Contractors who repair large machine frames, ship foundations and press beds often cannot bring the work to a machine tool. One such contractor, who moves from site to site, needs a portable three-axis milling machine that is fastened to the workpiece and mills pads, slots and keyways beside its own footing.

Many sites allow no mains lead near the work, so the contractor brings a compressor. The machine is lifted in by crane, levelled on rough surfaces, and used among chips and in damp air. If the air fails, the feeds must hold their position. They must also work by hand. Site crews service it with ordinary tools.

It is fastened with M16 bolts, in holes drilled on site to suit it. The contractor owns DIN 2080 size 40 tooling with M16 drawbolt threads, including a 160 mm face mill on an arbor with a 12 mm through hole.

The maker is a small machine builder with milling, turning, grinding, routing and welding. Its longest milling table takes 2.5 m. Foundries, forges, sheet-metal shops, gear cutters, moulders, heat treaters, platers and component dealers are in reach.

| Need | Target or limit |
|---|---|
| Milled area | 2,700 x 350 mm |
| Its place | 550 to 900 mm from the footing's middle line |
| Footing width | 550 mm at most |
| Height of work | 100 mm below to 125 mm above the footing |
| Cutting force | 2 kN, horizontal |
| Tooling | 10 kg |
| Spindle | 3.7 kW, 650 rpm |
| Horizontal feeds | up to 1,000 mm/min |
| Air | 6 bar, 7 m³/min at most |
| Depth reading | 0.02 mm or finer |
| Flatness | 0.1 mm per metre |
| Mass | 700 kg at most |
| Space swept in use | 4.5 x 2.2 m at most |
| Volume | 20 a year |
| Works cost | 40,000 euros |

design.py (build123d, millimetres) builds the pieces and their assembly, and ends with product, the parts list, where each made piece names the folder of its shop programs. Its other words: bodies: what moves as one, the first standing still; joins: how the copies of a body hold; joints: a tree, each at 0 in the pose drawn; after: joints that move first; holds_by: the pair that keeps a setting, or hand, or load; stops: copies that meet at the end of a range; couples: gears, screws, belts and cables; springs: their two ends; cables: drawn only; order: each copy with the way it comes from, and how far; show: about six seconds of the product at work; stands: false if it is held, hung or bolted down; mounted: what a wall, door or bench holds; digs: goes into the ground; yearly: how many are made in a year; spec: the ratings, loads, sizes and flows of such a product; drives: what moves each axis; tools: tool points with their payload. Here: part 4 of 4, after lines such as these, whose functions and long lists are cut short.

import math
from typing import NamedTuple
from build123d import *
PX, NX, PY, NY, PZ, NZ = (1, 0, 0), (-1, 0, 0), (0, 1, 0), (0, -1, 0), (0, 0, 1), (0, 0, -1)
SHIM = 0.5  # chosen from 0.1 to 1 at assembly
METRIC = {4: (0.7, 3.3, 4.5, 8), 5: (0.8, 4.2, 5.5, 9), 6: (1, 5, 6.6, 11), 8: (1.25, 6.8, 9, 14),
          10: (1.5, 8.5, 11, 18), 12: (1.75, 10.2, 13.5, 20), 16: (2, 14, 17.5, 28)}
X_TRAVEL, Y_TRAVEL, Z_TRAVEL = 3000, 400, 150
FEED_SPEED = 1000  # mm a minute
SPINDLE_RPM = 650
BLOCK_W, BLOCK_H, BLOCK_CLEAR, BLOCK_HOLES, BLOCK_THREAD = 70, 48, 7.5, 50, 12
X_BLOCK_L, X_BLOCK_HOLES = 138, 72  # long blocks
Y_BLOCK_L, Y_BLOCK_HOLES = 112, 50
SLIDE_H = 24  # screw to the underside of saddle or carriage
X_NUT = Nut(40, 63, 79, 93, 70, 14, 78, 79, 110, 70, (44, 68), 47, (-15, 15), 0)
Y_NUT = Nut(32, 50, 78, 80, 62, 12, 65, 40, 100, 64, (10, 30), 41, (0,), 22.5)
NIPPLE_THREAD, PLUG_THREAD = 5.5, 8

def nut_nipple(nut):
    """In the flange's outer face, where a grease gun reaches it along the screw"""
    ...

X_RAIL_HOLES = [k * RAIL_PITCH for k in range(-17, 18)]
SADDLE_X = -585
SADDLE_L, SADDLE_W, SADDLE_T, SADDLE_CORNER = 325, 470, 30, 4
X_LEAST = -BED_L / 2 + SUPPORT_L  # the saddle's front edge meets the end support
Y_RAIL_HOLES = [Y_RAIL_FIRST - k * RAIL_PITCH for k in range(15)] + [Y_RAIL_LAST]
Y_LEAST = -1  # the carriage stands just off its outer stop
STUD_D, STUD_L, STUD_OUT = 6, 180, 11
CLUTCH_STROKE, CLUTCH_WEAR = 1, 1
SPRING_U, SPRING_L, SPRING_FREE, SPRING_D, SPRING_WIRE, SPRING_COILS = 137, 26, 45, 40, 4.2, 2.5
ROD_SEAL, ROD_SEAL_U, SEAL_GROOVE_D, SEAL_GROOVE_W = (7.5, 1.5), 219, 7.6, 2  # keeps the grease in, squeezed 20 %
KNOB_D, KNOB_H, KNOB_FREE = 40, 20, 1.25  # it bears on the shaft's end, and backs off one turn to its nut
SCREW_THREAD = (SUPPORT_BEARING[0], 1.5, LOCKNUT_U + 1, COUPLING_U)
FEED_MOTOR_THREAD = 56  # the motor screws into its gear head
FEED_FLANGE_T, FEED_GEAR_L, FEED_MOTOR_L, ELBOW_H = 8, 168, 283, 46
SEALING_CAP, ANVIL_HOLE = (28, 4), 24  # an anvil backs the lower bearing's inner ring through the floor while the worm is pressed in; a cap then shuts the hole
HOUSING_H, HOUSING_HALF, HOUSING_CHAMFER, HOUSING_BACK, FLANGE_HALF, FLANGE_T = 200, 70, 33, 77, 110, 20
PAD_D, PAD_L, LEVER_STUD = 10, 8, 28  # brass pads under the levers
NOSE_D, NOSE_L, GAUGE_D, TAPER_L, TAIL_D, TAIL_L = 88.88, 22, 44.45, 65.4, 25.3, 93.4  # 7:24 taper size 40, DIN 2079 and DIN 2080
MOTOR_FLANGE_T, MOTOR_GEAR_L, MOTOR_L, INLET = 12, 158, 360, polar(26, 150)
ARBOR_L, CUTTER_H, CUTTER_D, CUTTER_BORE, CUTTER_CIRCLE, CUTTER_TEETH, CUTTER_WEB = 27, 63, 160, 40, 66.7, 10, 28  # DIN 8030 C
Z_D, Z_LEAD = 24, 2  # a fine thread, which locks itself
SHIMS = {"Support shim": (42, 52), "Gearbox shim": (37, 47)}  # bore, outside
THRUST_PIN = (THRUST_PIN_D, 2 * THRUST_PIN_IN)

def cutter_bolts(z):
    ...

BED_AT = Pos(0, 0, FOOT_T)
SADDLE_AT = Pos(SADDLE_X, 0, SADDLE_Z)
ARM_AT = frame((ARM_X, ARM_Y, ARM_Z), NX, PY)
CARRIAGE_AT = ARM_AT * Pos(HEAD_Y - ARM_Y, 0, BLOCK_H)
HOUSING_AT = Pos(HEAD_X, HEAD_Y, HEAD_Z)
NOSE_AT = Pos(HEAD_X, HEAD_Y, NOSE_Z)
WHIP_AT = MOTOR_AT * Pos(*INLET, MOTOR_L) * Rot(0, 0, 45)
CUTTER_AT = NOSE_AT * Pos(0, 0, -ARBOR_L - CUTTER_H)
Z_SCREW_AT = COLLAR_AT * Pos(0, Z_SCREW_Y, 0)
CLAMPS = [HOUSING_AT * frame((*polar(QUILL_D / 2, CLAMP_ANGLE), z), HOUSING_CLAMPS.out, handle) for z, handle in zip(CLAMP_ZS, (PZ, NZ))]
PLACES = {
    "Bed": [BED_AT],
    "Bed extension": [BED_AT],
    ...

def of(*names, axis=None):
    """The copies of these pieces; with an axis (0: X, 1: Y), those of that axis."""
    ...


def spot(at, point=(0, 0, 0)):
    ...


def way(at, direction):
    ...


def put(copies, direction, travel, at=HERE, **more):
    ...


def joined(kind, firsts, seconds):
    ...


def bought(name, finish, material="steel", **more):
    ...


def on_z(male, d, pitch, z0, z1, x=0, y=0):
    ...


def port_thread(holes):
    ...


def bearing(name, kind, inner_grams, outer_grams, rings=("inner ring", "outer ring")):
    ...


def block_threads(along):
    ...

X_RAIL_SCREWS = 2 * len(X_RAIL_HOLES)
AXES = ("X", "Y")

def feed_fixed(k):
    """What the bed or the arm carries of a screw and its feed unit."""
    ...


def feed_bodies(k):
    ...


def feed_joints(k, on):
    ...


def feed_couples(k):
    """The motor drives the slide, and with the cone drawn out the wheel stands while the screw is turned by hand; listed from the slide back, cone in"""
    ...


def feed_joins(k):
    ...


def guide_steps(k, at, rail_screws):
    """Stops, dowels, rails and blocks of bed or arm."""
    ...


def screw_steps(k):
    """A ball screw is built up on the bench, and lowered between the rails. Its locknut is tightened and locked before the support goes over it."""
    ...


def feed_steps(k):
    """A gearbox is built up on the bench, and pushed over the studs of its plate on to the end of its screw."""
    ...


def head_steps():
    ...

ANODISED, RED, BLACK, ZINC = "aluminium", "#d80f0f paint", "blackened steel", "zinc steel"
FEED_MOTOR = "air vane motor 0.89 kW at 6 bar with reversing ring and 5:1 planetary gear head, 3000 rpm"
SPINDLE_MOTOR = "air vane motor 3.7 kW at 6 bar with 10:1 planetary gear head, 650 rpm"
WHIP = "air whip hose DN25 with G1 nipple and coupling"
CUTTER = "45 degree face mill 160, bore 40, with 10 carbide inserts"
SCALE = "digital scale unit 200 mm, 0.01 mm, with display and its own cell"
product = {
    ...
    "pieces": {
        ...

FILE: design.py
        **{name: bought("hardened dowel ISO 8734 %dx%d" % THRUST_PIN, "steel", grams=5) for name in ("Support dowel", "Bracket dowel")},
        **{name: bought(f"shim ring DIN 988 {bore}x{outside}x{SHIM}", "steel") for name, (bore, outside) in SHIMS.items()},
        "Rod seal": {"bought": "ORING %gx%g" % ROD_SEAL, "finish": "black rubber", "material": "rubber NBR"},
        "Spindle motor bolt": {"bought": "ISO4017 M10x25", "finish": BLACK},
        "Handwheel nut": bought("locknut KMK 4 with locking screw, M20x1", "steel", grams=28, threads=on_z(False, 20, 1, 0, 9)),
        "Dial nut": {"bought": "ISO4035 M16x1.5", "finish": BLACK},
        "Knob nut": {"bought": "ISO7040 M8", "finish": ZINC},
        "Case stud": {"bought": f"ROD M{STUD_D}x{STUD_L}", "finish": ZINC},
        "Case nut": {"bought": f"ISO4032 M{STUD_D}", "finish": ZINC},
        "Eye bolt": bought("eye bolt DIN 580 M16", ZINC, grams=280, threads=on_z(True, 16, 2, 0, -27)),
        "X rail": bought("profile rail size 35, 3480 long", "chrome", grams=22000),
        "Y rail": bought("profile rail size 35, 1566 long", "chrome", grams=9900),
        "Rail cap": bought("rail hole cap C8", "#2f7d3a plastic", "acetal (POM)", grams=0.6),
        "X guide block": bought("linear guide block size 35, long, preloaded", "steel", grams=1500, threads=block_threads(X_BLOCK_HOLES)),
        "Y guide block": bought("linear guide block size 35, preloaded", "steel", grams=1150, threads=block_threads(Y_BLOCK_HOLES)),
        "X ball screw": bought("ball screw 40 x 10 with flanged nut and finished ends", "chrome", grams=31000, threads=on_z(True, *SCREW_THREAD)),
        "X ball nut": bought("ball screw 40 x 10 with flanged nut and finished ends", "steel", grams=1500, threads=port_thread(nut_nipple(X_NUT))),
        "Y ball screw": bought("ball screw 32 x 10 with flanged nut and finished ends", "chrome", grams=8500, threads=on_z(True, *SCREW_THREAD)),
        "Y ball nut": bought("ball screw 32 x 10 with flanged nut and finished ends", "steel", grams=900, threads=port_thread(nut_nipple(Y_NUT))),
        "Worm": bought("stock worm shaft, module 2.5, one start, hardened and ground, with finished ends", "steel", grams=390),
        "Worm wheel": bought("stock worm wheel to match, module 2.5, 30 teeth, hobbed with a throat, keyed bore 48", "bronze", "bronze", grams=520),
        **bearing("Screw bearing", "sealed angular contact bearing 7205 B-2RS, 25 x 52 x 15", 40, 90),
        **bearing("End bearing", "deep groove ball bearing 6205-2RS, 25 x 52 x 15", 40, 90),
        **bearing("Shaft bearing", "deep groove ball bearing 6005, 25 x 47 x 12", 26, 54),
        **bearing("Worm lower bearing", "angular contact bearing 7202 B, 15 x 35 x 11", 14, 31),
        **bearing("Worm upper bearing", "sealed angular contact bearing 7005 B-2RS, 25 x 47 x 12", 26, 54),  # it stands above the fluid grease, so the lip seal over it is packed too
        **bearing("Nose bearing", "taper roller bearing 32010 X, 50 x 80 x 20, cup 15.5 wide", 250, 130, ("cone", "cup")),
        **bearing("Top bearing", "ball bearing 6009-2RS, 45 x 75 x 16", 90, 160),
        **bearing("Thrust bearing", "thrust ball bearing 51103, 17 x 30 x 9", 9, 16, ("shaft washer", "housing washer")),
        "Screw locknut": bought("locknut KMK 5 with locking screw, M25x1.5", "steel", grams=35, threads=on_z(False, 25, 1.5, 0, 9)),
        "Spindle locknut": bought("locknut KMK 10 with locking screw, M50x1.5", "steel", grams=170, threads=on_z(False, 50, 1.5, 0, 13)),
        "Screw circlip": bought("circlip DIN 471 25", BLACK, "spring steel", grams=2, flexible=True),
        "Spindle circlip": bought("circlip DIN 471 45", BLACK, "spring steel", grams=7.5, flexible=True),
        "Wheel circlip": bought("circlip DIN 471 48", BLACK, "spring steel", grams=7.9, flexible=True),
        "Drawbolt circlip": bought("circlip DIN 472 25", BLACK, "spring steel", grams=1.5, flexible=True),
        "Key": bought("parallel key DIN 6885 A 6x6x20", "steel", grams=5),
        "Wheel key": bought("parallel key DIN 6885 A 6x6x14", "steel", grams=3.5),
        "Collar key": bought("parallel key DIN 6885 A 8x7x18", "steel", grams=7),
        "Coupling": bought("jaw coupling 19/24, 40 x 66, spider 98 Shore A for 17 N m, keyed bores 20", "steel", grams=350),
        **{name: bought("grease nipple DIN 71412 A M6", ZINC, grams=2.5, threads=on_z(True, 6, 1, 0, -NIPPLE_THREAD)) for name in ("Nut nipple", "Quill nipple")},
        "Breather": bought("breather plug M10x1 with sintered filter", "brass", "brass", grams=12, threads=on_z(True, 10, 1, 0, -PLUG_THREAD)),
        "Drain plug": bought("screw plug DIN 908 M10x1", ZINC, grams=7, threads=on_z(True, 10, 1, 0, -PLUG_THREAD)),
        "Screw seal": bought("lip seal DIN 3760 32 x 42 x 7", "black rubber", "rubber NBR", grams=7),
        "Quill wiper": bought("metal-cased rod wiper 110 x 120 x 7/10", "black rubber", "rubber NBR", grams=35),
        "Gearbox seal": bought("lip seal DIN 3760 25 x 40 x 7", "black rubber", "rubber NBR", grams=8),
        "Sealing cap": bought("sealing cap VK %d x %d, rubber-covered steel" % SEALING_CAP, "black rubber", "rubber NBR", grams=4),
        "Nose seal": bought("lip seal DIN 3760 60 x 72 x 8", "black rubber", "rubber NBR", grams=16),
        "Z screw bush": bought("sintered bronze bush 17 x 22 x 16", "bronze", "bronze", grams=17),
        "Handwheel": bought("disc handwheel 160 without handle, keyed bore 22", RED, "aluminium", grams=790),
        "Clutch knob": bought("star knob 40 with steel bush, M8 through", "black plastic", "bakelite", grams=35, threads=on_z(False, 8, 1.25, 0, KNOB_H)),
        "Clamp lever": bought("clamping lever M12 x 28", ZINC, grams=160, threads=on_z(True, 12, 1.75, LEVER_STUD, 0)),
        "Feed motor gear head": bought(FEED_MOTOR, "#c3cbdc paint", grams=2400, threads=on_z(False, FEED_MOTOR_THREAD, 1.5, FEED_GEAR_L, FEED_GEAR_L - 16)),
        "Feed motor case": bought(FEED_MOTOR, "#efefec paint", grams=1700, threads=on_z(False, 21, 1.814, FEED_MOTOR_L, FEED_MOTOR_L - 16) + on_z(True, FEED_MOTOR_THREAD, 1.5, FEED_GEAR_L, FEED_GEAR_L - 14)),
        "Feed motor shaft": bought(FEED_MOTOR, "steel", grams=390),
        "Air elbow": bought("swivel elbow G1/2 with coupling plug", BLACK, grams=260, threads=on_z(True, 21, 1.814, 0, -14)),
        "Spindle motor case": bought(SPINDLE_MOTOR, "#efefec paint", grams=15000, threads=on_z(False, 33, 2.309, MOTOR_L, MOTOR_L - 22, *INLET)),
        "Spindle motor shaft": bought(SPINDLE_MOTOR, "steel", grams=1700),
        "Hose nipple": bought(WHIP, BLACK, grams=480, threads=on_z(True, 33, 2.309, 0, -18)),
        "Whip hose": bought(WHIP, "#f2ee10 rubber", "rubber NBR", grams=170),
        "Hose coupling": bought(WHIP, BLACK, grams=320),
        "Arbor": bought("face mill arbor DIN 2080 size 40, spigot 40, bored through", "steel", grams=1700,
                        threads=on_z(False, 16, 2, TAIL_L, TAIL_L - 32) + [t for x, y, z in cutter_bolts(-ARBOR_L) for t in on_z(False, 12, 1.75, z, -11.6, x, y)]),
        "Face mill": bought(CUTTER, "#d3cbe8 paint", grams=4500),
        "Insert": bought(CUTTER, "dark grey paint", "tungsten carbide", grams=8),
        "Scale reader": bought(SCALE, "black plastic", "ABS", grams=70),
        "Scale bar": bought(SCALE, BLACK, grams=140),
    },
    "bodies": {
        "bed": of("Bed"),
        "saddle": of("Saddle", "X guide block", "Saddle screw", "Push screw", "X ball nut", "X nut bracket", "X bracket screw", "Arm", "Arm dowel", "Arm diamond pin", "Arm bolt", "Back plate", "Back plate screw", "Y rail")
                  + of("Flange screw", "Nut nipple", "Bracket dowel", axis=0) + of("Eye bolt")[-2:] + of("Rail screw")[X_RAIL_SCREWS:] + of("Rail cap")[X_RAIL_SCREWS:] + feed_fixed(1)
                  + [copy for name in ("Stop post", "Stop sleeve", "Stop screw") for copy in of(name)[1:]],
        "carriage": of("Carriage", "Y guide block", "Carriage screw", "Edge screw", "Y ball nut", "Y nut bracket", "Head housing", "Head dowel", "Head screw", "Quill key", "Quill key screw", "Clamp pad",
                       "Quill wiper", "Quill nipple", "Z nut", "Z nut block", "Z nut set screw", "Nut block screw", "Scale reader", "Reader screw") + of("Flange screw", "Nut nipple", "Bracket dowel", axis=1),
        "quill": of("Quill", "Nose cap", "Nose cap screw", "Nose seal", "Nose bearing cup", "Outer spacer", "Top bearing outer ring", "Collar", "Collar key", "Motor plate", "Motor plate screw",
                    "Spindle motor case", "Spindle motor bolt", "Hose nipple", "Whip hose", "Hose coupling", "Thrust bearing housing washer", "Z screw bush", "Scale bar", "Scale screw"),
        "spindle": of("Spindle", "Nose bearing cone", "Inner spacer", "Spindle locknut", "Top bearing inner ring", "Spindle circlip", "Drive key", "Drive key screw", "Arbor", "Drawbolt",
                      "Drawbolt circlip", "Face mill", "Insert", "Cutter screw", "Spindle motor shaft"),
        "Z screw": of("Z screw", "Thrust bearing shaft washer", "Dial", "Dial set screw", "Dial nut"),
        "lower clamp": of("Clamp lever")[:1],
        "upper clamp": of("Clamp lever")[1:],
        **feed_bodies(0), **feed_bodies(1),
    },
    # Screws and the dial's nut are set with thread locker; the gearboxes are filled with fluid grease and closed with flange sealant. None of these is listed
    "joins": [
        *joined("press", of("Support dowel"), 2 * of("Bed") + 2 * of("Bed extension") + 4 * of("Arm")), *joined("press", of("Bracket dowel"), 2 * of("X nut bracket") + 2 * of("Y nut bracket")),
        # The larger dowels are m6 in H7: tapped in rather than pressed, and captive between two blind holes
        *joined("press", of("Joint dowel", "Joint diamond pin"), of("Bed")), *joined("press", of("Arm dowel", "Arm diamond pin"), of("Saddle")), *joined("press", of("Head dowel"), of("Head housing")),
        *joined("press", of("Stop post"), of("Bed", "Arm", "Arm")),
        *joined("press", of("Rail cap"), [rail for name, holes in (("X rail", X_RAIL_HOLES), ("Y rail", Y_RAIL_HOLES)) for rail in of(name) for _ in holes]),
        *feed_joins(0), *feed_joins(1),
        *joined("press", of("Nose bearing cone", "Top bearing inner ring"), of("Spindle")), *joined("snap", of("Spindle circlip", "Drawbolt circlip"), of("Spindle")),
        *joined("press", of("Nose seal", "Z nut", "Z screw bush"), of("Nose cap", "Z nut block", "Collar")), *joined("press", of("Quill wiper"), of("Head housing")),
    ],
    "joints": [
        {"name": "X", "type": "slide", "on": "bed", "moves": "saddle", "at": spot(SADDLE_AT, (SADDLE_L / 2, 0, -BLOCK_H / 2)), "axis": PX, "range": [X_LEAST - SADDLE_X, X_LEAST + X_TRAVEL - SADDLE_X]},
        {"name": "Y", "type": "slide", "on": "saddle", "moves": "carriage", "at": spot(CARRIAGE_AT, (0, 0, -SLIDE_H)), "axis": PY, "range": [Y_LEAST, Y_LEAST + Y_TRAVEL]},
        {"name": "Z", "type": "slide", "on": "carriage", "moves": "quill", "at": spot(HOUSING_AT, (0, 0, HOUSING_H / 2)), "axis": PZ, "range": [-Z_TRAVEL, 0]},
        {"name": "spindle", "type": "hinge", "on": "quill", "moves": "spindle", "at": spot(NOSE_AT), "axis": NZ},
        {"name": "Z screw", "type": "hinge", "on": "quill", "moves": "Z screw", "at": spot(Z_SCREW_AT), "axis": PZ, "range": [-360 * Z_TRAVEL / Z_LEAD, 0], "after": {"lower clamp": 45, "upper clamp": 45},
         "holds_by": of("Z nut", "Z screw")},
        # A quarter turn frees the quill. Turned on, the levers come right out, and their pads follow them a few hundredths
        *[{"name": name, "type": "screw", "on": "carriage", "moves": name, "at": spot(at), "axis": way(at, PZ), "pitch": METRIC[12][0], "range": [0, 90], "holds_by": [lever, pad]}
          for name, at, lever, pad in zip(("lower clamp", "upper clamp"), CLAMPS, of("Clamp lever"), of("Clamp pad"))],
        *feed_joints(0, "bed"), *feed_joints(1, "saddle"),
    ],
    "couples": [*feed_couples(0), *feed_couples(1), {"follows": "Z", "drive": "Z screw", "ratio": Z_LEAD / 360, "between": of("Z nut", "Z screw")}],
    "springs": [{"copy": spring, "from": [f"{name} screw", spot(at, (0, 0, SPRING_L))], "to": [f"{name} clutch", spot(at)]} for name, spring, at in zip(AXES, of("Clutch spring"), PLACES["Clutch spring"])],
    "stops": [
        {"joint": "X", "at": X_LEAST - SADDLE_X, "between": ["Saddle-1", "End support-1"]},
        {"joint": "X", "at": X_LEAST + X_TRAVEL - SADDLE_X, "between": ["X nut bracket-1", "Stop sleeve-1"]},
        {"joint": "Y", "at": Y_LEAST, "between": ["Y nut bracket-1", "Stop sleeve-2"]},
        {"joint": "Y", "at": Y_LEAST + Y_TRAVEL, "between": ["Y nut bracket-1", "Stop sleeve-3"]},
        *[{"joint": "Z", "at": at, "between": of("Quill", "Quill key")} for at in (-Z_TRAVEL, 0)],
        *[{"joint": f"{name} clutch", "at": 0, "between": of("Clutch cone", "Wheel hub", axis=k)} for k, name in enumerate(AXES)],
        *[{"joint": f"{name} clutch", "at": CLUTCH_STROKE, "between": of("Clutch pin", "Output shaft", axis=k)} for k, name in enumerate(AXES)],
    ],
    # Feeds: 0.89 kW at 3,000 rpm is 2.8 N m, and 38 N m behind the 30:1 worm at 45 %; the cone's 12 N m gives 6.8 kN on a 10 mm lead.
    # Spindle: 3.7 kW at 650 rpm is 54 N m, and twice that near the stall. Z is set by hand.
    "drives": [
        *[{"joint": name, "by": of("Feed motor case", "Feed motor shaft", axis=k), "rated": 5000, "peak": 6800, "speed": round(FEED_SPEED / 60, 1)} for k, name in enumerate(AXES)],
        {"joint": "spindle", "by": of("Spindle motor case", "Spindle motor shaft"), "rated": 54, "peak": 110, "speed": SPINDLE_RPM * 6},
    ],
    "tools": [{"on": "Face mill-1", "at": spot(CUTTER_AT), "payload_kg": 10}],
    # Supply: air at 6 to 8 bar from a separate box with filter, regulator, lubricator, throttles and the stop button's dump valve.
    # Its hoses hang free and end at the machine's three plugs: Hose coupling-1 (spindle motor, 3.56 m3/min, DN25),
    # Air elbow-1 and Air elbow-2 (X and Y feed motors, 1.3 m3/min each, DN13). There is no wiring; the depth scale has its own cell.
    "cables": [],
    "order": [
        {"put": of("Bed")}, put(of("Joint dowel", "Joint diamond pin"), NX, 35), put(of("Bed extension"), NX, 40), *[{"put": of("Joint bolt", axis=row), "path": [[85, 0, 0], [0, 0, -75]]} for row in (0, 1)],
        put(of("Foot"), NZ, 20), put(of("Foot screw"), NZ, 45), put(of("Jack screw"), PZ, 30), put(of("Eye bolt")[:3], NY, 30), put(of("Eye bolt")[3:6], PY, 30),
        *guide_steps(0, BED_AT, slice(X_RAIL_SCREWS)), *screw_steps(0),
        put(of("Saddle"), PZ, 40), put(of("Saddle screw", "X bracket screw"), PZ, 50), put(of("Push screw"), PY, 30), *feed_steps(0),
        put(of("Arm dowel", "Arm diamond pin"), PZ, 30), put(of("Arm"), PZ, 40), put(of("Arm bolt"), PZ, 250), put(of("Back plate"), PX, 30), put(of("Back plate screw"), PX, 55), put(of("Eye bolt")[6:], PZ, 30),
        *guide_steps(1, ARM_AT, slice(X_RAIL_SCREWS, None)), *screw_steps(1),
        put(of("Carriage"), NX, 40), put(of("Carriage screw"), NX, 65), put(of("Edge screw"), NY, 20), *feed_steps(1),
        *head_steps(),
    ],
    "show": [
        {"move": {"lower clamp": 45, "upper clamp": 45}, "seconds": 0.4},
        {"move": {"Z screw": -14400, "spindle": 720}, "seconds": 1.2},
        {"move": {"lower clamp": 0, "upper clamp": 0, "spindle": 1080}, "seconds": 0.4, "steady": True},
        {"move": {"X": 1600, "spindle": 3240}, "seconds": 2.2, "steady": True},
        {"move": {"Y": 300, "spindle": 3960}, "seconds": 0.8, "steady": True},
        {"move": {"X": 0, "spindle": 5760}, "seconds": 2, "steady": True},
    ],
    "stands": False,
    "mounted": of("Foot"),
    "digs": of("Face mill", "Insert", "Cutter screw", "Arbor"),  # they work in the workpiece, down to 110 under the feet
    "spec": {"grams": 590000,
             "loads": [{"on": "Face mill-1", "newtons": 2000, "way": NX, "at": spot(CUTTER_AT)}],
             "flows": [{"of": "air", "bar": 6, "in": spot(PLACES["Hose coupling"][0], (0, 0, 30)), "out": spot(WHIP_AT, (0, 0, -15)), "bore": 19},
                       *[{"of": "air", "bar": 6, "in": spot(at, (36, 0, ELBOW_H)), "out": spot(at, (0, 0, -11)), "bore": 10} for at in PLACES["Air elbow"]]]},
}
